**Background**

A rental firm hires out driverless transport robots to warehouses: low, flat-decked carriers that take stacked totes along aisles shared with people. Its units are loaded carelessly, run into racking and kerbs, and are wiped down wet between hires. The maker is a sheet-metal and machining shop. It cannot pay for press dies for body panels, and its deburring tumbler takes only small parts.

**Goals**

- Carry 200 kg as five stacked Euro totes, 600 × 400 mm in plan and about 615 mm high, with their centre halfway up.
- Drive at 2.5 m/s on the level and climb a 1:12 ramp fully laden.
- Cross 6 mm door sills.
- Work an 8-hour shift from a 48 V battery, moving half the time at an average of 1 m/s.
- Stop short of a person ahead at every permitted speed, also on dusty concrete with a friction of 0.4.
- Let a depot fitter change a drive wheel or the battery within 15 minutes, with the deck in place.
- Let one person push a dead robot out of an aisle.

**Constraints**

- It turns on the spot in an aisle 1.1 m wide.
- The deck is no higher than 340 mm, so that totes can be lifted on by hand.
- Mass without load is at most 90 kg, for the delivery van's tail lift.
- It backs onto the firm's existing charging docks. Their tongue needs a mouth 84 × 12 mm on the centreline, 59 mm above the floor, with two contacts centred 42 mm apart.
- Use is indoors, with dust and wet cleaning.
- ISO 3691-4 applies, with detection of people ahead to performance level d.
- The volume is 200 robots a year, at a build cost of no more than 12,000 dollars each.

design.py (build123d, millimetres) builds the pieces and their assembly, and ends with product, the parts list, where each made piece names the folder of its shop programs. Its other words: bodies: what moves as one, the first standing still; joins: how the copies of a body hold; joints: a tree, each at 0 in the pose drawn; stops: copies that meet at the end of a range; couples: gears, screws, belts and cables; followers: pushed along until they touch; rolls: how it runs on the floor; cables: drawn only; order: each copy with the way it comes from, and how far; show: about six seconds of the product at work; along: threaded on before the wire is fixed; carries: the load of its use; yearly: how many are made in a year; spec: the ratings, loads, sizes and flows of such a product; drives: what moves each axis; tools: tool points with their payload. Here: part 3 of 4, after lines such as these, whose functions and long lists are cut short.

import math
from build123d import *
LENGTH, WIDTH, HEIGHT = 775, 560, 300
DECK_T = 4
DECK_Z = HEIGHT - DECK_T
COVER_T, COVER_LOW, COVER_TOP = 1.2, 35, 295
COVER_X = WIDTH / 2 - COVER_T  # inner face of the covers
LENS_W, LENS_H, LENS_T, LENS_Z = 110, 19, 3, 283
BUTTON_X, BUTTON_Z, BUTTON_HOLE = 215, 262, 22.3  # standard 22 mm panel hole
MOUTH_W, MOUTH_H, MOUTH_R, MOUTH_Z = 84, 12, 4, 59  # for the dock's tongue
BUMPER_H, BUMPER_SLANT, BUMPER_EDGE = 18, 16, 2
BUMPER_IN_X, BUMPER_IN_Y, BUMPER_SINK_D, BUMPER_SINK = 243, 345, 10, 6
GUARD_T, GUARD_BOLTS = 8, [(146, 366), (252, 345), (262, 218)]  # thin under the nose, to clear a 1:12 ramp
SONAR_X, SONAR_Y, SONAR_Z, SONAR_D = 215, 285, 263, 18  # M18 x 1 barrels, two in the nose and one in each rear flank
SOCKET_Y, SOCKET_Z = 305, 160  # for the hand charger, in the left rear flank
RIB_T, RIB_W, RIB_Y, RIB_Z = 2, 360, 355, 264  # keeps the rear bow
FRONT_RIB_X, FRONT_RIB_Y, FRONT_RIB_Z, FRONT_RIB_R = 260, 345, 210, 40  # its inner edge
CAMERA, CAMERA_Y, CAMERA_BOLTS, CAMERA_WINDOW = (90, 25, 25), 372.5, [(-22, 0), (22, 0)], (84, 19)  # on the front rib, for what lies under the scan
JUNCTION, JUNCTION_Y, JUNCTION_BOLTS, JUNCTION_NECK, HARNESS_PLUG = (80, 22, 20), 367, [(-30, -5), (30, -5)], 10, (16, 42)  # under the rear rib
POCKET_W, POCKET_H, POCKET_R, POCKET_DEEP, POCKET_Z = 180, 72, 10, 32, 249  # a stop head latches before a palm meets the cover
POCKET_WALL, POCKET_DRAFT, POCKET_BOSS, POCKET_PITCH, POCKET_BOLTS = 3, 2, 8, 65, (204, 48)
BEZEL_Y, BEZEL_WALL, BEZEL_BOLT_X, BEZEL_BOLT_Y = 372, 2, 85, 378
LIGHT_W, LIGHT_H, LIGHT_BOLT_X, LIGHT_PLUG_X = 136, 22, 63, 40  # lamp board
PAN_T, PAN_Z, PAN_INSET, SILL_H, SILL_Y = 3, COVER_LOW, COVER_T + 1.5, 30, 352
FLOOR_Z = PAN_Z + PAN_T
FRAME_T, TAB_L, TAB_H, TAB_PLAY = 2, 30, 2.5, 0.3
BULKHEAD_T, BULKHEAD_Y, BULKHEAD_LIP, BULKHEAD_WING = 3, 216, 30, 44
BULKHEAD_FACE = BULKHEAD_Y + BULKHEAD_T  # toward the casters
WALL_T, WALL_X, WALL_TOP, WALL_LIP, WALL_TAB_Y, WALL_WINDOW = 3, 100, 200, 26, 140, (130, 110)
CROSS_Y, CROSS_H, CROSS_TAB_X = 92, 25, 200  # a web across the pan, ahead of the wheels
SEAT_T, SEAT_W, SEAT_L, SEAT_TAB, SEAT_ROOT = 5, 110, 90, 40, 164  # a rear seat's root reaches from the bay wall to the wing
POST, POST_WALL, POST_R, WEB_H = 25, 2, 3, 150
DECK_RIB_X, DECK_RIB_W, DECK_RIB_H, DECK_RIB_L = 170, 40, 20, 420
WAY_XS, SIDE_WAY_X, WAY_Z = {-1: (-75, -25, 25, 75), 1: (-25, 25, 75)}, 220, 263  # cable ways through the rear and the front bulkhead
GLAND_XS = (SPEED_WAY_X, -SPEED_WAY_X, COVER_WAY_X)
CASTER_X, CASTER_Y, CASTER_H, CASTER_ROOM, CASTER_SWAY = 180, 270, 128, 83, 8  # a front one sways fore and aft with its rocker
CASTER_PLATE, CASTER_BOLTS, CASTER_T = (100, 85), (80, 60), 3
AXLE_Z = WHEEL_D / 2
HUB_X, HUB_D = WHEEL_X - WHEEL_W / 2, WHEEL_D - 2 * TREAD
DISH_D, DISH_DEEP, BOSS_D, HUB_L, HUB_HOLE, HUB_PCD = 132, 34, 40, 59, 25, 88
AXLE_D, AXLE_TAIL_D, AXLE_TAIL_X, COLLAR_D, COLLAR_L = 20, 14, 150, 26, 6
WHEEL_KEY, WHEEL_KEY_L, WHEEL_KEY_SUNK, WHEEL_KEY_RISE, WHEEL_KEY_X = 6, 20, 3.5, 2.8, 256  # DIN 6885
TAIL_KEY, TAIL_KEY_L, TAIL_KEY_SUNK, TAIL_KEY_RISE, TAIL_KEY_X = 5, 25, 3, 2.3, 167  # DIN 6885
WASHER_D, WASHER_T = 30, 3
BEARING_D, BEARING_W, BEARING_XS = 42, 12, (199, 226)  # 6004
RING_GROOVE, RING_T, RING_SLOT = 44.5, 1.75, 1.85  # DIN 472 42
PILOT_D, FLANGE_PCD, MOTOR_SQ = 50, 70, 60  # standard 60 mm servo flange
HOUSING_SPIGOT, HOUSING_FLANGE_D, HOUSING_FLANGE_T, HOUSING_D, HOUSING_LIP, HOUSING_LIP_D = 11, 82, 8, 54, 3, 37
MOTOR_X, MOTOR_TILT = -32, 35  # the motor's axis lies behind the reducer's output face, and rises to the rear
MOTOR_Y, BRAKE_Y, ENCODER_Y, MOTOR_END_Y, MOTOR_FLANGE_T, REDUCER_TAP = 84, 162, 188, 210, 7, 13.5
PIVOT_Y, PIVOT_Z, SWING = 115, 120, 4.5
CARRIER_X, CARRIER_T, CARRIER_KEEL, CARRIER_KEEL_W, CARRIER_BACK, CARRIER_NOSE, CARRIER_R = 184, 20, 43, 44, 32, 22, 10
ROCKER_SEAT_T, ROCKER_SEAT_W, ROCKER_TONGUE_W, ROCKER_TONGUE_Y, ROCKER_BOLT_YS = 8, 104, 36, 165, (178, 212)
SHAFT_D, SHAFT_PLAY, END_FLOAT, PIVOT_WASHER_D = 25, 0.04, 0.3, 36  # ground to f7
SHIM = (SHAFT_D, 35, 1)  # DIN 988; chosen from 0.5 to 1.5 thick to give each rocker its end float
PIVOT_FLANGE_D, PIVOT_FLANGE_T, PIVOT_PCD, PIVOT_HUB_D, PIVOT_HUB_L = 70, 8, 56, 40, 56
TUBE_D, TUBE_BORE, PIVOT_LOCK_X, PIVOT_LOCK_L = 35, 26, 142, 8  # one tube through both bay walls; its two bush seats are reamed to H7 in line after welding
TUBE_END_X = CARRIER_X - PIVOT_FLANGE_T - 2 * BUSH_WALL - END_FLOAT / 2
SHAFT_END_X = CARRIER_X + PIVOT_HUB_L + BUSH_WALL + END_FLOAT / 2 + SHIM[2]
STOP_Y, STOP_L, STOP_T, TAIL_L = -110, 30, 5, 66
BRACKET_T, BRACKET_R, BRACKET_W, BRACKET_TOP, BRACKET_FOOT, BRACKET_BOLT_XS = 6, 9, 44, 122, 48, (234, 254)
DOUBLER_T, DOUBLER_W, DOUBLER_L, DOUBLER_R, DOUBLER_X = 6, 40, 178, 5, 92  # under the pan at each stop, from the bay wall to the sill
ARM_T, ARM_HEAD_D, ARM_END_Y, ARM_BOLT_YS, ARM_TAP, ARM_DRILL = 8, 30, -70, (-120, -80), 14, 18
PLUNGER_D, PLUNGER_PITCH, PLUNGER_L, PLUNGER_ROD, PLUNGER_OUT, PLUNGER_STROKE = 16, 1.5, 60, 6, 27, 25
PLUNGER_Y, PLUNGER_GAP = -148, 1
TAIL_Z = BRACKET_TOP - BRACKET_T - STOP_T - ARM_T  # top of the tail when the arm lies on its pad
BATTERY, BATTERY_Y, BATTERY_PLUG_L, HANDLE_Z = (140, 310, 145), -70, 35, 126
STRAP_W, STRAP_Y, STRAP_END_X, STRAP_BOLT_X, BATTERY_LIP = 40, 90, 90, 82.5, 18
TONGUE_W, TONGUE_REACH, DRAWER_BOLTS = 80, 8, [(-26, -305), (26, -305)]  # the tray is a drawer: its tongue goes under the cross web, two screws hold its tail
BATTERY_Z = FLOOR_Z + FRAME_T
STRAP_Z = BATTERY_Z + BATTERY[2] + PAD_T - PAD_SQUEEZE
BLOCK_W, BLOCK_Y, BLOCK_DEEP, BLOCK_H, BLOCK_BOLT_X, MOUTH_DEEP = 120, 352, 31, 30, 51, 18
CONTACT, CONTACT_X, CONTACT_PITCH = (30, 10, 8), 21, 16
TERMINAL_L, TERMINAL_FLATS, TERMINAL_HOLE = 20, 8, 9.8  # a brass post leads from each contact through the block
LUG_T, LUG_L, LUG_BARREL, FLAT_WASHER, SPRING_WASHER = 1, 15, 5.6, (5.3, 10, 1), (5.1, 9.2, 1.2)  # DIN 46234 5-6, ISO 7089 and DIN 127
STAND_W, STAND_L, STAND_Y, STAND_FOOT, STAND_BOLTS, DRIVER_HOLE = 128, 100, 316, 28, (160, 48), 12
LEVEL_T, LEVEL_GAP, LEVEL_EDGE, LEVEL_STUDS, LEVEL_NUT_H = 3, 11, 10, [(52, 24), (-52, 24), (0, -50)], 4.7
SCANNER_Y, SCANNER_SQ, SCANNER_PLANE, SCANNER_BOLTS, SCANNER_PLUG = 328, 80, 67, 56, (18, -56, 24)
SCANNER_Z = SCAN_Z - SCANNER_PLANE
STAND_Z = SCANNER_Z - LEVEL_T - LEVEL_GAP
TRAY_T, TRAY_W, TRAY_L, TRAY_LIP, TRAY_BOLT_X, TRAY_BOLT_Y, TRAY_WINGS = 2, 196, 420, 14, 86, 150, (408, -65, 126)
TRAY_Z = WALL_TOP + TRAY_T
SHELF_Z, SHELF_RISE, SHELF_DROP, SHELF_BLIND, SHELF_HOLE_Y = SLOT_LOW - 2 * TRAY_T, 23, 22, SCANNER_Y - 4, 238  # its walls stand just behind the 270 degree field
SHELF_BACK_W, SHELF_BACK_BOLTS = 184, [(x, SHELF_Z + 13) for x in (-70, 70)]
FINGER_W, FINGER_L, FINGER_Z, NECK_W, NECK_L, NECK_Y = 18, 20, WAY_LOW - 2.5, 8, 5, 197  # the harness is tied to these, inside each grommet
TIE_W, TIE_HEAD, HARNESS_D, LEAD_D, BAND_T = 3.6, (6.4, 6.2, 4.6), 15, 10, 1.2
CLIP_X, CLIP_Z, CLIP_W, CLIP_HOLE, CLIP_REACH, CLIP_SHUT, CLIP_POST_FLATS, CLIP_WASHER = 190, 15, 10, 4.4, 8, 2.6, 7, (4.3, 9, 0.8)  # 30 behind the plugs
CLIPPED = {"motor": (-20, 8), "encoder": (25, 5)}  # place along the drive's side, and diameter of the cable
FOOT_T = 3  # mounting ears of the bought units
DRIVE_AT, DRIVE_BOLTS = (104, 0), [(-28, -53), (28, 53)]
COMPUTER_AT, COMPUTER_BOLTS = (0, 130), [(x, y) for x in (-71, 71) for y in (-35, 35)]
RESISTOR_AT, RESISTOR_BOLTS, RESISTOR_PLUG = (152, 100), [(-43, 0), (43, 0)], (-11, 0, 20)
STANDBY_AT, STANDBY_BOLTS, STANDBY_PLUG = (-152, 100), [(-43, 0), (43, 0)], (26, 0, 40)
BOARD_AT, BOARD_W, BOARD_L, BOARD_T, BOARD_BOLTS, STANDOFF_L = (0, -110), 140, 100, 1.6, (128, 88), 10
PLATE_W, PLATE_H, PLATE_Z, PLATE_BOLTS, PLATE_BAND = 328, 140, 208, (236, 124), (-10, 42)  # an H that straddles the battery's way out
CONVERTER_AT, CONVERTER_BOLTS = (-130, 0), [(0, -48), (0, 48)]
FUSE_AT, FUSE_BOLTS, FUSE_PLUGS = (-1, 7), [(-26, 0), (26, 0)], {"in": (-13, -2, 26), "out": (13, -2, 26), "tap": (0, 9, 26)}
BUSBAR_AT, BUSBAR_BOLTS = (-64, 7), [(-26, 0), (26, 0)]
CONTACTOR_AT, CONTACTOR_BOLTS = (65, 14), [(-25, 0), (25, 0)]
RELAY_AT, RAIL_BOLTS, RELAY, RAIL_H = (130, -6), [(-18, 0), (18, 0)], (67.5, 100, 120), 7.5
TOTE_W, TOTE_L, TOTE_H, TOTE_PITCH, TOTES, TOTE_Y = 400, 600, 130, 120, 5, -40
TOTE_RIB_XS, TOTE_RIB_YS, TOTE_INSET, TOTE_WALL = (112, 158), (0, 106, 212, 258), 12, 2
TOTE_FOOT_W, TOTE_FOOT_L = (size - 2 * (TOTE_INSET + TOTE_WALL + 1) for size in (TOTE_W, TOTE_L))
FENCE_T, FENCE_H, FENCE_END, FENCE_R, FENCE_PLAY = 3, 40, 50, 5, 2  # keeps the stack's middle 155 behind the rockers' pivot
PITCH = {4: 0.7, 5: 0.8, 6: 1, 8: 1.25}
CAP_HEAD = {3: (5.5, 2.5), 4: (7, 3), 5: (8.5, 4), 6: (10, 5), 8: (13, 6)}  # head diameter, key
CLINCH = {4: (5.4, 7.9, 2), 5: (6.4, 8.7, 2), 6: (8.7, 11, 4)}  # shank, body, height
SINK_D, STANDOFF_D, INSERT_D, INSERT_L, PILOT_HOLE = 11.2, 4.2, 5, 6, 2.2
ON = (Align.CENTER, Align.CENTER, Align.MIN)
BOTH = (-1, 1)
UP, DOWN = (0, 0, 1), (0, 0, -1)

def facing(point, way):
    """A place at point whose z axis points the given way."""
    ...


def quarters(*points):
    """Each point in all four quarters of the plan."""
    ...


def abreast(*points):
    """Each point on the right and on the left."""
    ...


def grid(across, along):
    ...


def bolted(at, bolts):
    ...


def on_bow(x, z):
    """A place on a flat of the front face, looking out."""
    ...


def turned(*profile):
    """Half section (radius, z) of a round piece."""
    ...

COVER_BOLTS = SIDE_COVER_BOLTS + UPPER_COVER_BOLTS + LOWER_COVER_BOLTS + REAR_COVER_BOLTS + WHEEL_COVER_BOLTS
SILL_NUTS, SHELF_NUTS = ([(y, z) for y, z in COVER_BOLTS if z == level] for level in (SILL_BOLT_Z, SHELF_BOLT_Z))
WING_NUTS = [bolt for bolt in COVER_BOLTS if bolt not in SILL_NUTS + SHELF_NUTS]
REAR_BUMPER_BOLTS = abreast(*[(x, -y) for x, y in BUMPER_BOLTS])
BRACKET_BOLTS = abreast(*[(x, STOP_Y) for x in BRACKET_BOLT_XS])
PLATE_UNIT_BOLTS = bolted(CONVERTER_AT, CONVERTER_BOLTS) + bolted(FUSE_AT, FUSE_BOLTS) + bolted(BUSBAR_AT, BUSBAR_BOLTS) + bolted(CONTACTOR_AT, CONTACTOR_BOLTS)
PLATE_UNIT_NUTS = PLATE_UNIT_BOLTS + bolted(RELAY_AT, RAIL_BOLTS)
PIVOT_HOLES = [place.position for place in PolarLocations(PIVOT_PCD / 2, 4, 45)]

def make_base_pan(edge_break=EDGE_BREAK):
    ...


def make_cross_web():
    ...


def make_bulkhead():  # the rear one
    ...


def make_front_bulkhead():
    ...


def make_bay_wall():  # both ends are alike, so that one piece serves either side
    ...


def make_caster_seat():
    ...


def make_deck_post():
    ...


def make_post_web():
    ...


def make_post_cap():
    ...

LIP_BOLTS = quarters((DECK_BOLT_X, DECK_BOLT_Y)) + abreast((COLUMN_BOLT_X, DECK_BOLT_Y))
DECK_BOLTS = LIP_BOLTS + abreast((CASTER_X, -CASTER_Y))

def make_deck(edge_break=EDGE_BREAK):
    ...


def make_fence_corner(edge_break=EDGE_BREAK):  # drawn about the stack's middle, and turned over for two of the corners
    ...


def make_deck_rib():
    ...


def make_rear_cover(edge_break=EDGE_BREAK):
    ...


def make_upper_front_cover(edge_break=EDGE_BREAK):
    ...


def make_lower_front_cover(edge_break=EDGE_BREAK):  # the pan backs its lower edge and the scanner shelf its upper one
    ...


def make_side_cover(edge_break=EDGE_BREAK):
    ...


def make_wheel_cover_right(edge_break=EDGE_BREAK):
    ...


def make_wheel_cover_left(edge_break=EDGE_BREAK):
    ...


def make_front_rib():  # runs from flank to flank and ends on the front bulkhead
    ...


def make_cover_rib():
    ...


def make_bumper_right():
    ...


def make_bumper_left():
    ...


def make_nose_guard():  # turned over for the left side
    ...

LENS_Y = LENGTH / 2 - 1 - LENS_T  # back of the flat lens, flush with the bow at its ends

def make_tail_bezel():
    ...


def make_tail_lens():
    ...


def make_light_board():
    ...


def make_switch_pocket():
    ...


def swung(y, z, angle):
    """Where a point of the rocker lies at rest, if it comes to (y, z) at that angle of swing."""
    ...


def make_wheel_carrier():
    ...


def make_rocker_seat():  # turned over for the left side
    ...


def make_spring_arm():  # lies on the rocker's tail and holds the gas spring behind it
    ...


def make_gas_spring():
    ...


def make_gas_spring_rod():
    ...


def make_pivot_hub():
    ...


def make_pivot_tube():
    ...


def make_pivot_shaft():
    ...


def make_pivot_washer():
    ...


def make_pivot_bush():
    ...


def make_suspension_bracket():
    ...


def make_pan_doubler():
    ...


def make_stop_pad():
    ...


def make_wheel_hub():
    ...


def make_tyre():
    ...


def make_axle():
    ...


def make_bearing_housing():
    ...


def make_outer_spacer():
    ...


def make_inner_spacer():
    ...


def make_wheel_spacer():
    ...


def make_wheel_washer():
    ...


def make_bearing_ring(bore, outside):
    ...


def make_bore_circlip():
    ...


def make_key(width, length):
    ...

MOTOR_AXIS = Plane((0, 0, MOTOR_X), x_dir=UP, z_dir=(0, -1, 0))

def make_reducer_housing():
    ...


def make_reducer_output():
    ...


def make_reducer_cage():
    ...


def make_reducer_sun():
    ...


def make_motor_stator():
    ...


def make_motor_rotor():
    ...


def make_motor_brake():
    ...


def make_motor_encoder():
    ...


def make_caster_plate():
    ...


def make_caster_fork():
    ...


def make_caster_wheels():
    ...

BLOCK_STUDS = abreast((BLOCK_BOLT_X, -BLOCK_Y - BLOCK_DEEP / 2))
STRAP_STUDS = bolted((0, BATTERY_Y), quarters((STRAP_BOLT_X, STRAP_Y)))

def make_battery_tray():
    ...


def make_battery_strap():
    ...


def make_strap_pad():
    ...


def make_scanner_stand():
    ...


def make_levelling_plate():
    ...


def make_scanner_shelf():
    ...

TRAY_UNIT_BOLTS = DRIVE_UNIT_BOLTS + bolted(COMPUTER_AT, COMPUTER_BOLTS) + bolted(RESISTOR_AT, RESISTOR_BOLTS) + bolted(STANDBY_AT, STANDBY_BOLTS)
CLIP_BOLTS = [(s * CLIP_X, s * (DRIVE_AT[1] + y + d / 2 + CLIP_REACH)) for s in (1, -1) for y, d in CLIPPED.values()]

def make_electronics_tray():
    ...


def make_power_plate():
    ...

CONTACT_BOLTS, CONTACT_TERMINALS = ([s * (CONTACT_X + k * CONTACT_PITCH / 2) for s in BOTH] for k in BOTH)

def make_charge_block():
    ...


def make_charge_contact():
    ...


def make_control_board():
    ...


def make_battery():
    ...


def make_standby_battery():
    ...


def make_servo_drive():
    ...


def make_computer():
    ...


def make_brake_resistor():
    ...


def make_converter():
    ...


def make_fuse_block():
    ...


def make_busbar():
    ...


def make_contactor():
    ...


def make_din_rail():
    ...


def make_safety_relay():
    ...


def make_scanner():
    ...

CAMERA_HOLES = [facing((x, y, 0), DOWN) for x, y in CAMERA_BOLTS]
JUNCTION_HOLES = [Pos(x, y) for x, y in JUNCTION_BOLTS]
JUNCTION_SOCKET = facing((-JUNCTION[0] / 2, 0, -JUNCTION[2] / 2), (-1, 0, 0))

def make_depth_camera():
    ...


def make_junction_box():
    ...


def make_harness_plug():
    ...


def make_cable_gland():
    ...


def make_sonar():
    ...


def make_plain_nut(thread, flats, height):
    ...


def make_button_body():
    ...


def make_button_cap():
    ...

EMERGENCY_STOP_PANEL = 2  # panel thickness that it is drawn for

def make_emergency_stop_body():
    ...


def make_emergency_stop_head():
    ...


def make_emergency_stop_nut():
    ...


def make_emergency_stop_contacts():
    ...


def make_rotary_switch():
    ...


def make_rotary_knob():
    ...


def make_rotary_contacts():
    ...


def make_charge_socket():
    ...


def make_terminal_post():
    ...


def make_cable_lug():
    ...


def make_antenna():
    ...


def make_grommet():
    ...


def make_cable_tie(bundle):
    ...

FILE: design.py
def make_cable_clip(d):
    t, bolt = BAND_T, d / 2 + CLIP_REACH
    loop, knee, axis, upper = (d + t) / 2, 1 + t / 2, d / 2 + t, CLIP_SHUT - t / 2  # to the middle of the band
    fall = math.degrees(math.asin((axis - upper - knee) / (loop + knee)))
    foot_x, end = (loop + knee) * math.cos(math.radians(fall)), bolt + CLIP_W / 2
    with BuildPart() as clip:
        with BuildLine(Plane.XZ) as path:
            Line((end, t / 2), (0, t / 2))
            CenterArc((0, axis), loop, -90, -270 - fall)
            CenterArc((foot_x, upper + knee), knee, 180 - fall, 90 + fall)
            Line((foot_x, upper), (end, upper))
        with BuildSketch(Plane((end, 0, t / 2), x_dir=(0, 1, 0), z_dir=(-1, 0, 0))):
            Rectangle(CLIP_W, t)
        sweep(path=path.line)
        with Locations((bolt, 0)):
            Hole(CLIP_HOLE / 2)
        fillet(clip.edges().filter_by(Axis.Z).group_by(Axis.X)[-1], 0.4 * CLIP_W)
    return clip.part


# ================================================================ Load
def make_tote():
    nest, w, l = TOTE_H - TOTE_PITCH, TOTE_W - 2 * TOTE_INSET, TOTE_L - 2 * TOTE_INSET
    with BuildPart() as tote:  # Euro footprint 600 x 400
        with BuildSketch():
            RectangleRounded(TOTE_FOOT_W, TOTE_FOOT_L, 6)
        extrude(amount=nest)
        with BuildSketch(Plane.XY.offset(nest)):
            RectangleRounded(w, l, 8)
            with Locations(*quarters((w / 2, l / 2))):  # corner posts
                Rectangle(2 * TOTE_INSET - 6, TOTE_WALL)
                Rectangle(TOTE_WALL, 2 * TOTE_INSET - 6)
                Circle(4)
            with Locations(*[(s * x, 0) for s in BOTH for x in TOTE_RIB_XS]):
                Rectangle(3, TOTE_L - 2)
            with Locations(*[(0, y) for y in sorted({s * y for s in BOTH for y in TOTE_RIB_YS})]):
                Rectangle(TOTE_W - 2, 3)
        extrude(amount=TOTE_PITCH)
        for z in (nest, TOTE_H - 16, TOTE_H - 3):  # stacking flange and double rim
            with BuildSketch(Plane.XY.offset(z)):
                RectangleRounded(TOTE_W, TOTE_L, 12)
            extrude(amount=3)
        with BuildSketch(Plane.XY.offset(nest + TOTE_WALL)):
            RectangleRounded(w - 2 * TOTE_WALL, l - 2 * TOTE_WALL, 6)
        extrude(amount=TOTE_H, mode=Mode.SUBTRACT)
        with BuildSketch(Plane.XY.offset(TOTE_WALL)):
            RectangleRounded(w - 4 * TOTE_WALL - 2, l - 4 * TOTE_WALL - 2, 4)
        extrude(amount=nest, mode=Mode.SUBTRACT)
        for end in BOTH:  # label holder on each end
            with BuildSketch(Plane.XZ.offset(end * l / 2)):
                with Locations((0, TOTE_H / 2)):
                    Rectangle(200, 70)
                with Locations((0, TOTE_H / 2 + 5)):
                    Rectangle(190, 70, mode=Mode.SUBTRACT)
            extrude(amount=end * 3)
    return tote.part


def make_tote_lid():
    w, l = TOTE_FOOT_W, TOTE_FOOT_L
    with BuildPart() as lid:
        with BuildSketch():
            RectangleRounded(TOTE_W, TOTE_L, 12)
        extrude(amount=5)
        with BuildSketch():
            RectangleRounded(w, l, 6)
        extrude(amount=-8)
        with BuildSketch(Plane.XY.offset(5)):  # two sunk fields
            with GridLocations(0, l / 2 + 8, 1, 2):
                RectangleRounded(w - 6, l / 2 - 14, 6)
        extrude(amount=-11, mode=Mode.SUBTRACT)
    return lid.part


# ================================================================ Fasteners
def shank(d, length):
    return [(d / 2, 0), (d / 2, 0.12 * d - length), (0.38 * d, -length), (0, -length)]


def key_socket(flats, z):
    with BuildSketch(Plane.XY.offset(z)) as socket:
        RegularPolygon(flats / 2, 6, major_radius=False)
    return socket.sketch


def make_cap_screw(d, length):
    head, key = CAP_HEAD[d]
    with BuildPart() as screw:
        revolve(turned((0, d), (0.45 * head, d), (head / 2, 0.9 * d), (head / 2, 0), *shank(d, length)))
        extrude(key_socket(key, d), amount=-0.55 * d, mode=Mode.SUBTRACT)
    return screw.part


def make_button_screw(d, length):
    head, high = {4: (7.6, 2.2), 8: (14, 4.4)}[d]
    with BuildPart() as screw:
        with BuildSketch(Plane.XZ):
            with BuildLine():
                Polyline((0.2 * head, high), (0, high), *shank(d, length)[::-1], (head / 2, 0), (head / 2, 0.15 * high))
                RadiusArc((head / 2, 0.15 * high), (0.2 * head, high), -head / 2)
            make_face()
        revolve()
        extrude(key_socket(0.625 * d, high), amount=-0.6 * high, mode=Mode.SUBTRACT)
    return screw.part


def make_sunk_screw(d, length):
    head = 2.24 * d
    with BuildPart() as screw:
        revolve(turned((0, 0), (head / 2, 0), (d / 2, (d - head) / 2), *shank(d, length)[1:]))
        extrude(key_socket(round(0.6 * d), 0), amount=-0.44 * d, mode=Mode.SUBTRACT)
    return screw.part


def make_tapping_screw():
    with BuildPart() as screw:
        revolve(turned((0, 2.4), (1.8, 2.4), (2.75, 1.4), (2.75, 0), (1.45, 0), (1.45, -7.2), (0.3, -9.5), (0, -9.5)))
    return screw.part


def make_set_screw(d, length):
    with BuildPart() as screw:
        revolve(turned((0, 0), *shank(d, length)))
        extrude(key_socket(d / 2, 0), amount=-d / 2, mode=Mode.SUBTRACT)
    return screw.part


def make_stud(d, length):
    with BuildPart() as stud:
        revolve(turned((0, 0), *[(r, -z) for r, z in shank(d, length)]))
    return stud.part


def make_lock_nut(d):
    flats, hexagon, high = {5: (8, 4.7, 6.2), 8: (13, 6.8, 9.2)}[d]
    with BuildPart() as nut:
        extrude(key_socket(flats, 0), amount=hexagon)
        revolve(turned((0, hexagon), (0.47 * flats, hexagon), (0.4 * flats, high), (0, high)))
        Hole(d / 2)
    return nut.part

def make_clinch_nut(d):
    neck, body, high = CLINCH[d]
    with BuildPart() as nut:
        revolve(turned((d / 2, -0.9), (neck / 2, -0.9), (neck / 2, 0), (body / 2, 0), (body / 2, high), (d / 2, high)))
    return nut.part


def make_clip_post():
    with BuildPart() as post:
        Cylinder(0.59 * CLIP_POST_FLATS, CLIP_Z, align=ON)
        chamfer(post.edges().filter_by(GeomType.CIRCLE), 0.08 * CLIP_POST_FLATS)
        with BuildSketch():
            RegularPolygon(CLIP_POST_FLATS / 2, 6, major_radius=False, rotation=30)
        extrude(amount=CLIP_Z, mode=Mode.INTERSECT)
        Hole(4 / 2)  # M4
    return post.part


def make_washer(bore, outside, thickness):
    with BuildPart() as washer:
        Cylinder(outside / 2, thickness, align=ON)
        Hole(bore / 2)
    return washer.part


def make_threaded_sleeve(d, outside, low, high):
    with BuildPart() as sleeve:
        revolve(turned((d / 2, low), (outside / 2, low), (outside / 2, high), (d / 2, high)))
    return sleeve.part


# ================================================================ Places
RIGHT = FRONT = Rot(0, 0, 0)
LEFT = REAR = Rot(0, 0, 180)
TURNS = (RIGHT, LEFT)
OUT = (1, 0, 0)


def twice(*places):
    """The places on the right side or at the front, then the same turned half round."""
    return [turn * place for turn in TURNS for place in places]


def on_axle(x):
    return Plane((x, 0, AXLE_Z), x_dir=UP, z_dir=OUT).location


def on_pivot(x):
    """A place on the rockers' shaft on the right and on the left, looking out."""
    return [Pos(0, PIVOT_Y, PIVOT_Z - AXLE_Z) * turn * on_axle(x) for turn in TURNS]


def on_reducer(x):
    """A place on each axle, turned so that the motor rises to the rear."""
    return [turn * on_axle(x) * Rot(0, 0, 90 + s * (90 - MOTOR_TILT)) for turn, s in zip(TURNS, (1, -1))]


def outboard(x, y, z):
    """A place on the right and on the left, with its x axis pointing out."""
    return [Pos(s * x, y, z) * turn for turn, s in zip(TURNS, (1, -1))]


def on_flange(face):
    return [face * place for place in PolarLocations(FLANGE_PCD / 2, 4, 45).local_locations]


def key_seat(x, radius):
    return Pos(x, 0, AXLE_Z + radius)


def behind(screws, grip):
    """Places for the nuts of these screws."""
    return [place * Location((0, 0, -grip), (180, 0, 0)) for place in screws]


def on_fingers(end, bundle):
    """Ties that bear on the lower edges of the fingers' necks."""
    return [Pos(x, end * NECK_Y, FINGER_Z - TRAY_T + math.sqrt(bundle ** 2 - NECK_W ** 2) / 2) for x in WAY_XS[end]]


def on_side(points):
    return [facing((s * WIDTH / 2, y, z), (s, 0, 0)) for s in (1, -1) for y, z in points]


CORNERS = [REAR * Pos(s * CASTER_X, CASTER_Y, CASTER_H) for s in BOTH]
CASTERS = [Pos(x, y, CASTER_H) for end in (1, -1) for x, y in abreast((CASTER_X, end * CASTER_Y))]
ROCKER_SEATS = [CASTERS[0], CASTERS[1] * Location((0, 0, ROCKER_SEAT_T), (0, 180, 0))]
ARMS = [Location((s * (CARRIER_X + CARRIER_T / 2), *swung(PLUNGER_Y, TAIL_Z, -SWING)), (SWING, 0, 0)) for s in (1, -1)]
PLUNGER_DROP = (ARMS[0].position.Z - FLOOR_Z - PLUNGER_GAP - PLUNGER_ROD / 2) / math.cos(math.radians(SWING)) + PLUNGER_ROD / 2 - PLUNGER_OUT
MOTORS = [place * MOTOR_AXIS.location for place in on_reducer(CARRIER_X)]
POCKET = Plane((COVER_X, 0, POCKET_Z), x_dir=(0, 1, 0), z_dir=OUT).location
STOPS, SWITCHES, AERIALS = (twice(POCKET * Pos(k * POCKET_PITCH, 0, -POCKET_DEEP)) for k in (0, 1, -1))  # brake release on the right, main switch on the left
BUTTONS = [REAR * on_bow(BUTTON_X, BUTTON_Z), REAR * on_bow(-BUTTON_X, BUTTON_Z)]  # power, reset
SOCKET = facing((-WIDTH / 2, -SOCKET_Y, SOCKET_Z), (-1, 0, 0))
SONARS = [on_bow(s * SONAR_X, SONAR_Z) for s in (1, -1)] + on_side([(-SONAR_Y, SONAR_Z)])
REARWARD = dict(x_dir=(1, 0, 0), z_dir=(0, -1, 0))
LIGHT = Plane((0, BOARD_T - BEZEL_Y, LENS_Z), **REARWARD).location
BLOCK = Plane((0, -BLOCK_Y, MOUTH_Z), **REARWARD).location
PLATE = Plane((0, -BULKHEAD_FACE - TRAY_T, PLATE_Z), **REARWARD).location
TRAY = Pos(0, 0, TRAY_Z)
BOARD = TRAY * Pos(*BOARD_AT, STANDOFF_L - TRAY_T)
SCANNER = Pos(0, SCANNER_Y, SCANNER_Z)
NOSE_CAMERA = Pos(0, CAMERA_Y, FRONT_RIB_Z + RIB_T)
REAR_JUNCTION = REAR * Pos(0, JUNCTION_Y, RIB_Z)
GLANDS = [facing((x, -BULKHEAD_FACE, WAY_Z), (0, -1, 0)) for x in GLAND_XS]
TERMINALS = [Plane((x, TERMINAL_L - BLOCK_Y - BLOCK_DEEP + MOUTH_DEEP, MOUTH_Z), x_dir=(-1, 0, 0), z_dir=(0, 1, 0)).location for x in CONTACT_TERMINALS]

PLACES = {
    "Base pan": [Pos(0, 0, PAN_Z)],
    "Cross web": [Plane((0, CROSS_Y + PAN_T, FLOOR_Z), **REARWARD).location],
    "Bulkhead": [REAR * Pos(0, BULKHEAD_Y, FLOOR_Z)],
    "Front bulkhead": [Pos(0, BULKHEAD_Y, FLOOR_Z)],
    "Bay wall": twice(Pos(WALL_X, 0, FLOOR_Z)),
    "Caster seat": CORNERS,
    "Deck post": [place * Pos(0, 0, SEAT_T) for place in CORNERS],
    "Post web": [place * Plane.YZ.location * Pos((BULKHEAD_FACE - CASTER_Y - POST / 2) / 2, SEAT_T + WEB_H / 2) for place in CORNERS],
    "Post cap": [place * Pos(0, 0, DECK_Z - SEAT_T - CASTER_H) for place in CORNERS],
    "Deck": [Pos(0, 0, DECK_Z)],
    "Deck rib": twice(Pos(DECK_RIB_X, 0, DECK_Z)),
    "Deck screw": [Pos(x, y, HEIGHT) for x, y in DECK_BOLTS],
    "Fence corner": [Pos(0, TOTE_Y, HEIGHT) * turn * over for turn in TURNS for over in (Pos(0, 0, 0), Location((0, 0, FENCE_H), (0, 180, 0)))],
    "Rear cover": [REAR],
    "Upper front cover": [FRONT],
    "Lower front cover": [FRONT],
    "Side cover": twice(Pos(COVER_X, 0, 0)),
    "Wheel cover right": [Pos(COVER_X, 0, 0)],
    "Wheel cover left": [Pos(-COVER_X, 0, 0)],
    "Cover rib": [REAR * Pos(0, 0, RIB_Z)],
    "Front rib": [Pos(0, 0, FRONT_RIB_Z)],
    "Cover screw": on_side(COVER_BOLTS),
    "Bumper right": [REAR * Pos(CASTER_X, CASTER_Y, PAN_Z)],
    "Bumper left": [REAR * Pos(-CASTER_X, CASTER_Y, PAN_Z)],
    "Bumper screw": [facing((x, y, PAN_Z - BUMPER_H + BUMPER_SINK), DOWN) for x, y in REAR_BUMPER_BOLTS],
    "Nose guard": [Pos(CASTER_X, CASTER_Y, PAN_Z - GUARD_T), Location((-CASTER_X, CASTER_Y, PAN_Z), (0, 180, 0))],
    "Guard screw": [Pos(x, y, FLOOR_Z) for x, y in abreast(*GUARD_BOLTS)],
    "Tail bezel": [REAR],
    "Tail lens": [Plane((0, -LENS_Y, LENS_Z), **REARWARD).location],
    "Light board": [LIGHT],
    "Lamp screw": behind([LIGHT * Pos(s * LIGHT_BOLT_X, 0) for s in BOTH], 0) + [facing((s * BEZEL_BOLT_X, -BEZEL_BOLT_Y, RIB_Z), DOWN) for s in BOTH],
    "Switch pocket": twice(POCKET),
    "Pocket insert": twice(*[POCKET * Pos(x, y) for x, y in grid(*POCKET_BOLTS)]),
    "Pocket screw": twice(*[POCKET * Pos(x, y, COVER_T) for x, y in grid(*POCKET_BOLTS)]),
    "Power button": BUTTONS[:1],
    "Power button cap": BUTTONS[:1],
    "Push button": BUTTONS[1:],
    "Push button cap": BUTTONS[1:],
    **dict.fromkeys(("Release button", "Release button cap"), SWITCHES[:1]),
    **dict.fromkeys(("Rotary switch", "Rotary knob", "Rotary contacts"), SWITCHES[1:]),
    "Panel nut": behind(SWITCHES, POCKET_WALL) + behind(BUTTONS + [SOCKET], COVER_T),
    "Stop button": STOPS,
    "Stop head": STOPS,
    "Stop nut": [place * Pos(0, 0, EMERGENCY_STOP_PANEL - POCKET_WALL) for place in STOPS],
    "Stop contacts": STOPS,
    "Charge socket": [SOCKET],
    "Antenna": AERIALS,
    "Antenna nut": behind(AERIALS, POCKET_WALL),
    "Sonar": SONARS,
    "Sonar nut": behind(SONARS, COVER_T),
    "Depth camera": [NOSE_CAMERA],
    "Camera screw": [NOSE_CAMERA * hole * Pos(0, 0, RIB_T) for hole in CAMERA_HOLES],
    "Junction box": [REAR_JUNCTION],
    "Junction screw": [REAR_JUNCTION * hole * Pos(0, 0, RIB_T) for hole in JUNCTION_HOLES],
    "Harness plug": [REAR_JUNCTION * JUNCTION_SOCKET],
    "Caster plate": CASTERS,
    "Caster fork": CASTERS,
    "Caster wheels": CASTERS,
    "Rocker seat": ROCKER_SEATS,
    "Seat screw": [Pos(s * (CARRIER_X + CARRIER_T / 2), y, CASTER_H + ROCKER_SEAT_T) for s in (1, -1) for y in ROCKER_BOLT_YS],
    "Spring arm": ARMS,
    "Arm screw": [place * Pos(0, y - PLUNGER_Y, ARM_T) for place in ARMS for y in ARM_BOLT_YS],
    **dict.fromkeys(("Gas spring", "Gas spring rod"), [place * Pos(0, 0, -PLUNGER_DROP) for place in ARMS]),
    "Gas spring nut": [place * Pos(0, 0, ARM_T) for place in ARMS],
    "Pivot tube": on_pivot(0)[:1],
    "Tube bush": on_pivot(TUBE_END_X),
    "Shaft lock screw": [place * facing((SHAFT_D / 2 + PIVOT_LOCK_L - SHAFT_PLAY / 2, 0, 0), OUT) for place in on_pivot(PIVOT_LOCK_X)],
    "Pivot shaft": on_pivot(0)[:1],
    "Pivot shim": on_pivot(SHAFT_END_X - SHIM[2]),
    "Pivot washer": on_pivot(SHAFT_END_X),
    "Pivot screw": on_pivot(SHAFT_END_X + WASHER_T),
    "Pivot hub": on_pivot(CARRIER_X),
    "Hub screw": [place * facing(hole - (0, 0, PIVOT_FLANGE_T), DOWN) for place in on_pivot(CARRIER_X) for hole in PIVOT_HOLES],
    "Pivot bush": [place * end for place in on_pivot(CARRIER_X) for end in (facing((0, 0, -PIVOT_FLANGE_T), DOWN), Pos(0, 0, PIVOT_HUB_L))],
    "Pan doubler": outboard(DOUBLER_X, STOP_Y, PAN_Z - DOUBLER_T),
    "Suspension bracket": outboard(CARRIER_X, STOP_Y, FLOOR_Z),
    "Bracket screw": [Pos(x, y, FLOOR_Z + BRACKET_T) for x, y in BRACKET_BOLTS],
    "Stop pad": [place for z in (FLOOR_Z, BRACKET_TOP - BRACKET_T - STOP_T) for place in outboard(CARRIER_X + CARRIER_T / 2, STOP_Y, z)],
    "Wheel carrier": [Plane.YZ.shift_origin((0, 0, AXLE_Z)).offset(x).location for x in (CARRIER_X, -CARRIER_X - CARRIER_T)],
    "Bearing housing": on_reducer(CARRIER_X + CARRIER_T),
    "Housing screw": [screw for face in on_reducer(CARRIER_X + CARRIER_T + HOUSING_FLANGE_T) for screw in on_flange(face)],
    "Bearing outer ring": twice(*map(on_axle, BEARING_XS)),
    "Bearing inner ring": twice(*map(on_axle, BEARING_XS)),
    "Bore circlip": twice(on_axle(BEARING_XS[0] - RING_T)),
    "Outer spacer": twice(on_axle(BEARING_XS[0] + BEARING_W)),
    "Inner spacer": twice(on_axle(BEARING_XS[0] + BEARING_W)),
    "Wheel spacer": twice(on_axle(BEARING_XS[1] + BEARING_W)),
    "Axle": twice(on_axle(BEARING_XS[0])),
    "Wheel key": twice(key_seat(WHEEL_KEY_X, AXLE_D / 2 - WHEEL_KEY_SUNK)),
    "Tail key": twice(key_seat(TAIL_KEY_X, AXLE_TAIL_D / 2 - TAIL_KEY_SUNK)),
    "Wheel hub": twice(on_axle(HUB_X)),
    "Tyre": twice(on_axle(HUB_X)),
    "Wheel washer": twice(on_axle(HUB_X + HUB_L)),
    "Wheel screw": twice(on_axle(HUB_X + HUB_L + WASHER_T)),
    "Reducer housing": on_reducer(CARRIER_X),
    "Reducer output": twice(on_axle(CARRIER_X)),
    **dict.fromkeys(("Reducer cage", "Reducer sun", "Motor stator", "Motor rotor", "Motor brake", "Motor encoder"), MOTORS),
    "Motor screw": [screw for motor in MOTORS for screw in on_flange(motor * Pos(0, 0, MOTOR_Y + MOTOR_FLANGE_T))],
    "Battery tray": [Pos(0, 0, FLOOR_Z)],
    "Drawer screw": [Pos(x, y, BATTERY_Z) for x, y in DRAWER_BOLTS],
    "Battery": [Pos(0, BATTERY_Y, BATTERY_Z)],
    "Battery strap": [Pos(0, BATTERY_Y + s * STRAP_Y, BATTERY_Z) for s in BOTH],
    "Strap pad": [Pos(0, BATTERY_Y + s * STRAP_Y, STRAP_Z) for s in BOTH],
    "Strap stud": [Pos(x, y, FLOOR_Z) for x, y in STRAP_STUDS],
    "Strap nut": [Pos(x, y, BATTERY_Z + FRAME_T) for x, y in STRAP_STUDS],
    "Charge block": [BLOCK],
    "Block stud": [Pos(x, y, FLOOR_Z) for x, y in BLOCK_STUDS],
    "Block nut": [Pos(x, y, BATTERY_Z + BLOCK_H) for x, y in BLOCK_STUDS],
    "Charge contact": [BLOCK * turn * Pos(CONTACT_X, 0, BLOCK_DEEP - MOUTH_DEEP) for turn in TURNS[::-1]],
    "Contact screw": behind([BLOCK * Pos(x, 0) for x in CONTACT_BOLTS], 0),
    "Terminal post": [place * Pos(0, 0, -TERMINAL_L) for place in TERMINALS],
    "Cable lug": TERMINALS,
    "Terminal washer": [place * Pos(0, 0, LUG_T) for place in TERMINALS],
    "Terminal spring washer": [place * Pos(0, 0, LUG_T + FLAT_WASHER[2]) for place in TERMINALS],
    "Terminal screw": [place * Pos(0, 0, LUG_T + FLAT_WASHER[2] + SPRING_WASHER[2]) for place in TERMINALS],
    "Scanner shelf": [Pos(0, 0, SHELF_Z)],
    "Shelf screw": [facing((x, BULKHEAD_FACE + TRAY_T, z), (0, 1, 0)) for x, z in SHELF_BACK_BOLTS],
    "Scanner stand": [Pos(0, STAND_Y, FLOOR_Z)],
    "Levelling stud": [Pos(x, SCANNER_Y + y, STAND_Z - FRAME_T) for x, y in LEVEL_STUDS],
    "Levelling nut": [SCANNER * Pos(x, y, -LEVEL_T - LEVEL_NUT_H) for x, y in LEVEL_STUDS],
    "Levelling plate": [SCANNER],
    "Levelling lock nut": [SCANNER * Pos(x, y) for x, y in LEVEL_STUDS],
    "Scanner": [SCANNER],
    "Scanner screw": behind([SCANNER * Pos(x, y) for x, y in grid(SCANNER_BOLTS, SCANNER_BOLTS)], LEVEL_T),
    "Stand screw": [Pos(x, STAND_Y + y, FLOOR_Z + FRAME_T) for x, y in grid(*STAND_BOLTS)],
    "Electronics tray": [TRAY],
    "Tray screw": [TRAY * Pos(x, y) for x, y in quarters((TRAY_BOLT_X, TRAY_BOLT_Y))],
    "Servo drive": twice(TRAY * Pos(*DRIVE_AT)),
    "Computer": [TRAY * Pos(*COMPUTER_AT)],
    "Brake resistor": [TRAY * Pos(*RESISTOR_AT)],
    "Standby battery": [TRAY * Pos(*STANDBY_AT)],
    "Tray unit screw": [TRAY * Pos(x, y, FOOT_T) for x, y in TRAY_UNIT_BOLTS],
    "Control board": [BOARD],
    "Board standoff": [BOARD * Pos(x, y, -STANDOFF_L) for x, y in grid(*BOARD_BOLTS)],
    "Board screw": [BOARD * Pos(x, y, BOARD_T) for x, y in grid(*BOARD_BOLTS)],
    **{f"{name.capitalize()} cable clip": twice(TRAY * Pos(CLIP_X, DRIVE_AT[1] + y, CLIP_Z) * Rot(0, 0, 90)) for name, (y, _) in CLIPPED.items()},
    "Clip post": [TRAY * Pos(x, y) for x, y in CLIP_BOLTS],
    "Clip washer": [TRAY * Pos(x, y, CLIP_Z + CLIP_SHUT) for x, y in CLIP_BOLTS],
    "Clip screw": [TRAY * Pos(x, y, CLIP_Z + CLIP_SHUT + CLIP_WASHER[2]) for x, y in CLIP_BOLTS],
    "Harness tie": on_fingers(-1, HARNESS_D),
    "Lead tie": on_fingers(1, LEAD_D),
    "Power plate": [PLATE],
    "Plate screw": [PLATE * Pos(x, y) for x, y in grid(*PLATE_BOLTS)],
    "Converter": [PLATE * Pos(*CONVERTER_AT)],
    "Fuse block": [PLATE * Pos(*FUSE_AT)],
    "Busbar": [PLATE * Pos(*BUSBAR_AT)],
    "Contactor": [PLATE * Pos(*CONTACTOR_AT)],
    "DIN rail": [PLATE * Pos(*RELAY_AT)],
    "Safety relay": [PLATE * Pos(*RELAY_AT)],
    "Plate unit screw": [PLATE * Pos(x, y, FOOT_T) for x, y in PLATE_UNIT_BOLTS] + [PLATE * Pos(x, y, 1) for x, y in bolted(RELAY_AT, RAIL_BOLTS)],
    "Grommet": [facing((x, end * BULKHEAD_Y, WAY_Z), (0, -end, 0)) for end, xs in WAY_XS.items() for x in xs],
    "Cable gland": GLANDS,
    "Gland nut": behind(GLANDS, BULKHEAD_T),
    "Tote": [Pos(0, TOTE_Y, HEIGHT + k * TOTE_PITCH) for k in range(TOTES)],
    "Tote lid": [Pos(0, TOTE_Y, HEIGHT + (TOTES - 1) * TOTE_PITCH + TOTE_H)],
}
PLACES |= {
    "Caster screw": [place * facing((x, y, -CASTER_T), DOWN) for place in CASTERS[2:] for x, y in grid(*CASTER_BOLTS)],
    "Front caster screw": [place * facing((x, y, -CASTER_T), DOWN) for place in CASTERS[:2] for x, y in grid(*CASTER_BOLTS)],
    "Caster nut": [place * Pos(x, y, SEAT_T) for place in CASTERS[2:] for x, y in grid(*CASTER_BOLTS)],
    "Drawer nut": behind(PLACES["Drawer screw"], PAN_T + FRAME_T),
    "Pan nut": behind(PLACES["Bumper screw"], BUMPER_H - BUMPER_SINK + PAN_T) + behind(PLACES["Stand screw"], FRAME_T + PAN_T),
    "Sill nut": behind(on_side(SILL_NUTS), COVER_T + PAN_T),
    "Skirt nut": behind(on_side(SHELF_NUTS), COVER_T + TRAY_T),
    "Cover nut": behind(on_side(WING_NUTS), COVER_T + BULKHEAD_T),
    "Deck nut": behind([Pos(x, y, HEIGHT) for x, y in LIP_BOLTS], DECK_T + BULKHEAD_T),
    "Shelf nut": behind(PLACES["Shelf screw"], TRAY_T + BULKHEAD_T),
    "Wall nut": behind(sorted(PLACES["Tray screw"], key=lambda p: -p.position.X), TRAY_T + WALL_T),
    "Plate nut": behind(PLACES["Plate screw"], TRAY_T + BULKHEAD_T),
    "Clip post screw": behind(PLACES["Clip post"], TRAY_T),
    "Tray unit nut": behind([TRAY * Pos(x, y) for x, y in TRAY_UNIT_BOLTS], TRAY_T),
    "Plate unit nut": behind([PLATE * Pos(x, y) for x, y in PLATE_UNIT_NUTS], TRAY_T),
}


def placed(name, piece):
    return [place * piece for place in PLACES[name]]


if __name__ == "__main__":
    assembly = Compound(children=[
        *placed("Base pan", make_base_pan()),  # Base pan
        *placed("Cross web", make_cross_web()),  # Cross web
        *placed("Bulkhead", make_bulkhead()),  # Bulkhead
        *placed("Front bulkhead", make_front_bulkhead()),  # Front bulkhead
        *placed("Bay wall", make_bay_wall()),  # Bay wall
        *placed("Caster seat", make_caster_seat()),  # Caster seat
        *placed("Deck post", make_deck_post()),  # Deck post
        *placed("Post web", make_post_web()),  # Post web
        *placed("Post cap", make_post_cap()),  # Post cap
        *placed("Deck", make_deck()),  # Deck
        *placed("Deck rib", make_deck_rib()),  # Deck rib
        *placed("Fence corner", make_fence_corner()),  # Fence corner
        *placed("Rear cover", make_rear_cover()),  # Rear cover
        *placed("Upper front cover", make_upper_front_cover()),  # Upper front cover
        *placed("Lower front cover", make_lower_front_cover()),  # Lower front cover
        *placed("Side cover", make_side_cover()),  # Side cover
        *placed("Wheel cover right", make_wheel_cover_right()),  # Wheel cover right
        *placed("Wheel cover left", make_wheel_cover_left()),  # Wheel cover left
        *placed("Cover rib", make_cover_rib()),  # Cover rib
        *placed("Front rib", make_front_rib()),  # Front rib
        *placed("Bumper right", make_bumper_right()),  # Bumper right
        *placed("Bumper left", make_bumper_left()),  # Bumper left
        *placed("Nose guard", make_nose_guard()),  # Nose guard
        *placed("Tail bezel", make_tail_bezel()),  # Tail bezel
        *placed("Tail lens", make_tail_lens()),  # Tail lens
        *placed("Light board", make_light_board()),  # Light board
        *placed("Switch pocket", make_switch_pocket()),  # Switch pocket
        *placed("Power button", make_button_body()),  # Power button
        *placed("Power button cap", make_button_cap()),  # Power button cap
        *placed("Push button", make_button_body()),  # Push button
        *placed("Push button cap", make_button_cap()),  # Push button cap
        *placed("Release button", make_button_body()),  # Release button
        *placed("Release button cap", make_button_cap()),  # Release button cap
        *placed("Panel nut", make_plain_nut(22, 25, 3)),  # Panel nut
        *placed("Stop button", make_emergency_stop_body()),  # Stop button
        *placed("Stop head", make_emergency_stop_head()),  # Stop head
        *placed("Stop nut", make_emergency_stop_nut()),  # Stop nut
        *placed("Stop contacts", make_emergency_stop_contacts()),  # Stop contacts
        *placed("Rotary switch", make_rotary_switch()),  # Rotary switch
        *placed("Rotary knob", make_rotary_knob()),  # Rotary knob
        *placed("Rotary contacts", make_rotary_contacts()),  # Rotary contacts
        *placed("Charge socket", make_charge_socket()),  # Charge socket
        *placed("Antenna", make_antenna()),  # Antenna
        *placed("Antenna nut", make_plain_nut(12, 17, 4)),  # Antenna nut
        *placed("Sonar", make_sonar()),  # Sonar
        *placed("Sonar nut", make_plain_nut(SONAR_D, 24, 4)),  # Sonar nut
        *placed("Depth camera", make_depth_camera()),  # Depth camera
        *placed("Junction box", make_junction_box()),  # Junction box
        *placed("Harness plug", make_harness_plug()),  # Harness plug
        *placed("Caster plate", make_caster_plate()),  # Caster plate
        *placed("Caster fork", make_caster_fork()),  # Caster fork
        *placed("Caster wheels", make_caster_wheels()),  # Caster wheels
        *placed("Suspension bracket", make_suspension_bracket()),  # Suspension bracket
        *placed("Pan doubler", make_pan_doubler()),  # Pan doubler
        *placed("Stop pad", make_stop_pad()),  # Stop pad
        *placed("Pivot tube", make_pivot_tube()),  # Pivot tube
        *placed("Tube bush", make_pivot_bush()),  # Tube bush
        *placed("Pivot shaft", make_pivot_shaft()),  # Pivot shaft
        *placed("Pivot shim", make_washer(*SHIM)),  # Pivot shim
        *placed("Pivot washer", make_pivot_washer()),  # Pivot washer
        *placed("Pivot hub", make_pivot_hub()),  # Pivot hub
        *placed("Pivot bush", make_pivot_bush()),  # Pivot bush
        *placed("Rocker seat", make_rocker_seat()),  # Rocker seat
        *placed("Spring arm", make_spring_arm()),  # Spring arm
        *placed("Gas spring", make_gas_spring()),  # Gas spring
        *placed("Gas spring rod", make_gas_spring_rod()),  # Gas spring rod
        *placed("Gas spring nut", make_plain_nut(PLUNGER_D, 24, 8)),  # Gas spring nut
        *placed("Wheel carrier", make_wheel_carrier()),  # Wheel carrier
        *placed("Bearing housing", make_bearing_housing()),  # Bearing housing
        *placed("Bearing outer ring", make_bearing_ring(27.2, BEARING_D)),  # Bearing outer ring
        *placed("Bearing inner ring", make_bearing_ring(AXLE_D, 27)),  # Bearing inner ring
        *placed("Bore circlip", make_bore_circlip()),  # Bore circlip
        *placed("Outer spacer", make_outer_spacer()),  # Outer spacer
        *placed("Inner spacer", make_inner_spacer()),  # Inner spacer
        *placed("Wheel spacer", make_wheel_spacer()),  # Wheel spacer
        *placed("Axle", make_axle()),  # Axle

        *placed("Wheel key", make_key(WHEEL_KEY, WHEEL_KEY_L)),  # Wheel key
        *placed("Tail key", make_key(TAIL_KEY, TAIL_KEY_L)),  # Tail key
        *placed("Wheel hub", make_wheel_hub()),  # Wheel hub
        *placed("Tyre", make_tyre()),  # Tyre
        *placed("Wheel washer", make_wheel_washer()),  # Wheel washer
        *placed("Reducer housing", make_reducer_housing()),  # Reducer housing
        *placed("Reducer output", make_reducer_output()),  # Reducer output
        *placed("Reducer cage", make_reducer_cage()),  # Reducer cage
        *placed("Reducer sun", make_reducer_sun()),  # Reducer sun
        *placed("Motor stator", make_motor_stator()),  # Motor stator
        *placed("Motor rotor", make_motor_rotor()),  # Motor rotor
        *placed("Motor brake", make_motor_brake()),  # Motor brake
        *placed("Motor encoder", make_motor_encoder()),  # Motor encoder
        *placed("Battery tray", make_battery_tray()),  # Battery tray
        *placed("Battery", make_battery()),  # Battery
        *placed("Battery strap", make_battery_strap()),  # Battery strap
        *placed("Strap pad", make_strap_pad()),  # Strap pad
        *placed("Charge block", make_charge_block()),  # Charge block
        *placed("Charge contact", make_charge_contact()),  # Charge contact
        *placed("Terminal post", make_terminal_post()),  # Terminal post
        *placed("Cable lug", make_cable_lug()),  # Cable lug
        *placed("Scanner shelf", make_scanner_shelf()),  # Scanner shelf
        *placed("Scanner stand", make_scanner_stand()),  # Scanner stand
        *placed("Levelling plate", make_levelling_plate()),  # Levelling plate
        *placed("Scanner", make_scanner()),  # Scanner
        *placed("Electronics tray", make_electronics_tray()),  # Electronics tray
        *placed("Servo drive", make_servo_drive()),  # Servo drive
        *placed("Computer", make_computer()),  # Computer
        *placed("Brake resistor", make_brake_resistor()),  # Brake resistor
        *placed("Standby battery", make_standby_battery()),  # Standby battery
        *placed("Control board", make_control_board()),  # Control board
        *placed("Power plate", make_power_plate()),  # Power plate
        *placed("Converter", make_converter()),  # Converter
        *placed("Fuse block", make_fuse_block()),  # Fuse block
        *placed("Busbar", make_busbar()),  # Busbar
        *placed("Contactor", make_contactor()),  # Contactor
        *placed("DIN rail", make_din_rail()),  # DIN rail
        *placed("Safety relay", make_safety_relay()),  # Safety relay
        *placed("Grommet", make_grommet()),  # Grommet
        *placed("Cable gland", make_cable_gland()),  # Cable gland
        *placed("Gland nut", make_plain_nut(12, 18, 5)),  # Gland nut
        *placed("Harness tie", make_cable_tie(HARNESS_D)),  # Harness tie
        *placed("Lead tie", make_cable_tie(LEAD_D)),  # Lead tie
        *placed("Motor cable clip", make_cable_clip(CLIPPED["motor"][1])),  # Motor cable clip
        *placed("Encoder cable clip", make_cable_clip(CLIPPED["encoder"][1])),  # Encoder cable clip
        *placed("Tote", make_tote()),  # Tote
        *placed("Tote lid", make_tote_lid()),  # Tote lid
        *placed("Deck screw", make_sunk_screw(5, 10)),  # Deck screw
        *placed("Arm screw", make_sunk_screw(5, 20)),  # Arm screw
        *placed("Seat screw", make_button_screw(8, 25)),  # Seat screw
        *placed("Camera screw", make_button_screw(4, 8)),  # Camera screw
        *placed("Junction screw", make_button_screw(4, 8)),  # Junction screw
        *placed("Cover screw", make_button_screw(4, 8)),  # Cover screw
        *placed("Pocket screw", make_button_screw(4, 8)),  # Pocket screw
        *placed("Clip screw", make_button_screw(4, 10)),  # Clip screw
        *placed("Clip post screw", make_button_screw(4, 8)),  # Clip post screw
        *placed("Wheel screw", make_button_screw(8, 16)),  # Wheel screw
        *placed("Pivot screw", make_button_screw(8, 16)),  # Pivot screw
        *placed("Lamp screw", make_tapping_screw()),  # Lamp screw
        *placed("Shaft lock screw", make_set_screw(6, PIVOT_LOCK_L)),  # Shaft lock screw
        *placed("Board screw", make_cap_screw(3, 6)),  # Board screw
        *placed("Tray unit screw", make_cap_screw(4, 8)),  # Tray unit screw
        *placed("Plate unit screw", make_cap_screw(4, 8)),  # Plate unit screw
        *placed("Contact screw", make_cap_screw(4, 20)),  # Contact screw
        *placed("Scanner screw", make_cap_screw(5, 10)),  # Scanner screw
        *placed("Guard screw", make_cap_screw(5, 10)),  # Guard screw
        *placed("Terminal screw", make_cap_screw(5, 10)),  # Terminal screw
        *placed("Shelf screw", make_cap_screw(5, 8)),  # Shelf screw
        *placed("Stand screw", make_cap_screw(5, 8)),  # Stand screw
        *placed("Tray screw", make_cap_screw(5, 8)),  # Tray screw
        *placed("Plate screw", make_cap_screw(5, 8)),  # Plate screw
        *placed("Motor screw", make_cap_screw(5, 16)),  # Motor screw
        *placed("Bumper screw", make_cap_screw(5, 20)),  # Bumper screw
        *placed("Housing screw", make_cap_screw(5, 40)),  # Housing screw
        *placed("Bracket screw", make_cap_screw(6, 16)),  # Bracket screw
        *placed("Drawer screw", make_cap_screw(6, 12)),  # Drawer screw
        *placed("Hub screw", make_cap_screw(6, 20)),  # Hub screw
        *placed("Caster screw", make_cap_screw(8, 20)),  # Caster screw
        *placed("Front caster screw", make_cap_screw(8, 12)),  # Front caster screw
        *placed("Strap stud", make_stud(5, 12)),  # Strap stud
        *placed("Block stud", make_stud(5, 40)),  # Block stud
        *placed("Levelling stud", make_stud(5, 25)),  # Levelling stud
        *placed("Levelling nut", make_plain_nut(5, 8, LEVEL_NUT_H)),  # Levelling nut
        *placed("Levelling lock nut", make_lock_nut(5)),  # Levelling lock nut
        *placed("Caster nut", make_lock_nut(8)),  # Caster nut
        *placed("Strap nut", make_lock_nut(5)),  # Strap nut
        *placed("Block nut", make_lock_nut(5)),  # Block nut
        *placed("Sill nut", make_clinch_nut(4)),  # Sill nut
        *placed("Cover nut", make_clinch_nut(4)),  # Cover nut
        *placed("Skirt nut", make_clinch_nut(4)),  # Skirt nut
        *placed("Tray unit nut", make_clinch_nut(4)),  # Tray unit nut
        *placed("Plate unit nut", make_clinch_nut(4)),  # Plate unit nut
        *placed("Pan nut", make_clinch_nut(5)),  # Pan nut
        *placed("Deck nut", make_clinch_nut(5)),  # Deck nut
        *placed("Wall nut", make_clinch_nut(5)),  # Wall nut
        *placed("Plate nut", make_clinch_nut(5)),  # Plate nut
        *placed("Shelf nut", make_clinch_nut(5)),  # Shelf nut
        *placed("Drawer nut", make_clinch_nut(6)),  # Drawer nut
        *placed("Board standoff", make_threaded_sleeve(3, STANDOFF_D, 0, STANDOFF_L)),  # Board standoff
        *placed("Clip post", make_clip_post()),  # Clip post
        *placed("Clip washer", make_washer(*CLIP_WASHER)),  # Clip washer
        *placed("Terminal washer", make_washer(*FLAT_WASHER)),  # Terminal washer
        *placed("Terminal spring washer", make_washer(*SPRING_WASHER)),  # Terminal spring washer
        *placed("Pocket insert", make_threaded_sleeve(4, INSERT_D, -INSERT_L, 0)),  # Pocket insert
    ])


# ================================================================ Product
def copies(name, share=0, of=1):
    """The names of a piece's copies, or of one of several equal shares of them."""
    count = len(PLACES[name]) // of
    return [f"{name}-{share * count + k + 1}" for k in range(count)]


def of_side(side, *names):
    return [copy for name in names for copy in copies(name, side, 2)]


def at_end(end, *names):
    """The copies at the front (1) or at the rear (-1)."""
    return [copy for name in names for copy in copies(name) if end * place_of(copy).position.Y > 0]


def place_of(copy):
    name, _, number = copy.rpartition("-")
    return PLACES[name][int(number) - 1]


def spot(place, point=(0, 0, 0)):
    return [round(v, 3) for v in (place * Pos(*point)).position]


def heading(place, way=UP):
    return [round(v, 4) + 0 for v in (place * Pos(*way)).position - place.position]


def made(name, material, finish, **more):
    return {name: {"folder": name.lower().replace(" ", "_"), "material": material, "finish": finish, **more}}


def bought(name, what, material, finish, grams, **more):
    return {name: {"bought": what, "material": material, "finish": finish, "grams": grams, **more}}


def standard(what, *names, **more):
    return {name: {"bought": what, **more} for name in names}


def thread(male, d, pitch, start, end):
    return {"male": male, "d": d, "pitch": pitch, "from": list(start), "to": list(end)}


def along_z(male, d, pitch, start, end):
    return [thread(male, d, pitch, (0, 0, start), (0, 0, end))]


def tapped(d, depth, places):
    return [thread(False, d, PITCH[d], spot(place), spot(place, (0, 0, -depth))) for place in places]


STAINLESS, BRUSHED, GREY, BLACK = "stainless steel 304", "stainless steel", "#484b4f paint", "black plastic"
ALUMINIUM, SILVER = "aluminium 6061-T6", "aluminium"
HARD_STAINLESS = {"material": "stainless steel 420", "finish": BRUSHED}  # hardened nuts clinch in 304 and bear the frame's passivation
SERVO = "brushless servo motor 60 frame, 48 V 400 W, 1.27 N m, 3000 rpm, with 24 V spring brake of 2 N m and sin/cos safety encoder, PL d, with two outputs"
REDUCER = "right-angle bevel planetary gearbox 60 frame, 10:1, hollow output 14"
BUSH, LINED = "flanged composite bush 25 x 28 x 21.5, flange 35", "mild steel strip with sintered bronze and PTFE lining"
CASTER = "twin-wheel swivel castor, top plate 100 x 85, 2 x 100 x 20 polyurethane, 200 kg"
LATCHING = "panel push button 22 mm, latching, flush, 5 A, lit 24 V"
BUTTON = "panel push button 22 mm, momentary, flush, 5 A, lit 24 V"
RELEASE = "panel push button 22 mm, momentary, flush, 2 NO, 5 A"
ESTOP = "emergency stop button 22 mm, 40 mm head, twist release, 3 NC"
GAS_SPRING = "threaded gas spring plunger M16 x 1.5 x 60, stroke 25, 57 to 80 N, acetal tip"
ROTARY = "rotary load switch 22 mm, 2 poles, 2 positions, maintained, 60 V DC 63 A"
TIE = "cable tie 3.6 x 140, nylon, 180 N"
GREEN = "#74a614 plastic"

pieces = {
    **made("Base pan", STAINLESS, BRUSHED),
    **made("Cross web", STAINLESS, BRUSHED),
    **made("Bulkhead", STAINLESS, BRUSHED),
    **made("Front bulkhead", STAINLESS, BRUSHED),
    **made("Bay wall", STAINLESS, BRUSHED),
    **made("Caster seat", STAINLESS, BRUSHED),
    **made("Deck post", STAINLESS, BRUSHED),
    **made("Post web", STAINLESS, BRUSHED),
    **made("Post cap", STAINLESS, BRUSHED),
    **made("Deck", STAINLESS, BRUSHED),
    **made("Deck rib", STAINLESS, BRUSHED),
    **made("Fence corner", STAINLESS, BRUSHED),
    **made("Rear cover", STAINLESS, GREY),
    **made("Upper front cover", STAINLESS, GREY),
    **made("Lower front cover", STAINLESS, GREY),
    **made("Side cover", STAINLESS, GREY),
    **made("Wheel cover right", STAINLESS, GREY),
    **made("Wheel cover left", STAINLESS, GREY),
    **made("Cover rib", STAINLESS, GREY),
    **made("Front rib", STAINLESS, GREY),
    **made("Bumper right", ALUMINIUM, SILVER),
    **made("Bumper left", ALUMINIUM, SILVER),
    **made("Nose guard", ALUMINIUM, SILVER),
    **made("Tail bezel", "PA12", BLACK),
    **made("Tail lens", "acrylic", "#f0301c plastic"),
    **made("Light board", "FR4", "green"),
    **made("Switch pocket", "ABS", "yellow plastic"),
    **made("Suspension bracket", STAINLESS, BRUSHED),
    **made("Stop pad", "rubber NR", "black rubber"),
    **made("Pivot tube", STAINLESS, BRUSHED),
    **made("Pivot shaft", "hardened shaft steel", "ground steel"),
    **made("Pivot washer", "stainless steel 303", BRUSHED),
    **made("Pivot hub", ALUMINIUM, SILVER),
    **made("Rocker seat", STAINLESS, BRUSHED),
    **made("Spring arm", ALUMINIUM, SILVER),
    **made("Wheel carrier", ALUMINIUM, SILVER),
    **made("Bearing housing", ALUMINIUM, SILVER),
    **made("Outer spacer", "stainless steel 303", BRUSHED),
    **made("Inner spacer", "stainless steel 303", BRUSHED),
    **made("Wheel spacer", "stainless steel 303", BRUSHED),
    **made("Wheel washer", "stainless steel 303", BRUSHED),
    **made("Axle", "steel C45", "blackened steel"),
    **made("Wheel hub", ALUMINIUM, SILVER),
    **made("Tyre", "TPU", "#2c2c2e plastic"),
    **made("Battery tray", STAINLESS, BRUSHED),
    **made("Battery strap", STAINLESS, BRUSHED),
    **made("Strap pad", "foam", "black foam"),
    **made("Charge block", "acetal (POM)", BLACK),
    **made("Charge contact", "brass C360", "brass"),
    **made("Scanner stand", STAINLESS, BRUSHED),
    **made("Levelling plate", STAINLESS, BRUSHED),
    **made("Scanner shelf", "aluminium 5052-H32", "black anodised aluminium"),
    **made("Electronics tray", "aluminium 5052-H32", SILVER),
    **made("Power plate", "aluminium 5052-H32", SILVER),
    **made("Control board", "FR4", "green"),
    **made("Pan doubler", STAINLESS, BRUSHED),
    **bought("Motor stator", SERVO, "aluminium", "black paint", 950),
    **bought("Motor rotor", SERVO, "steel", "bright steel", 350),
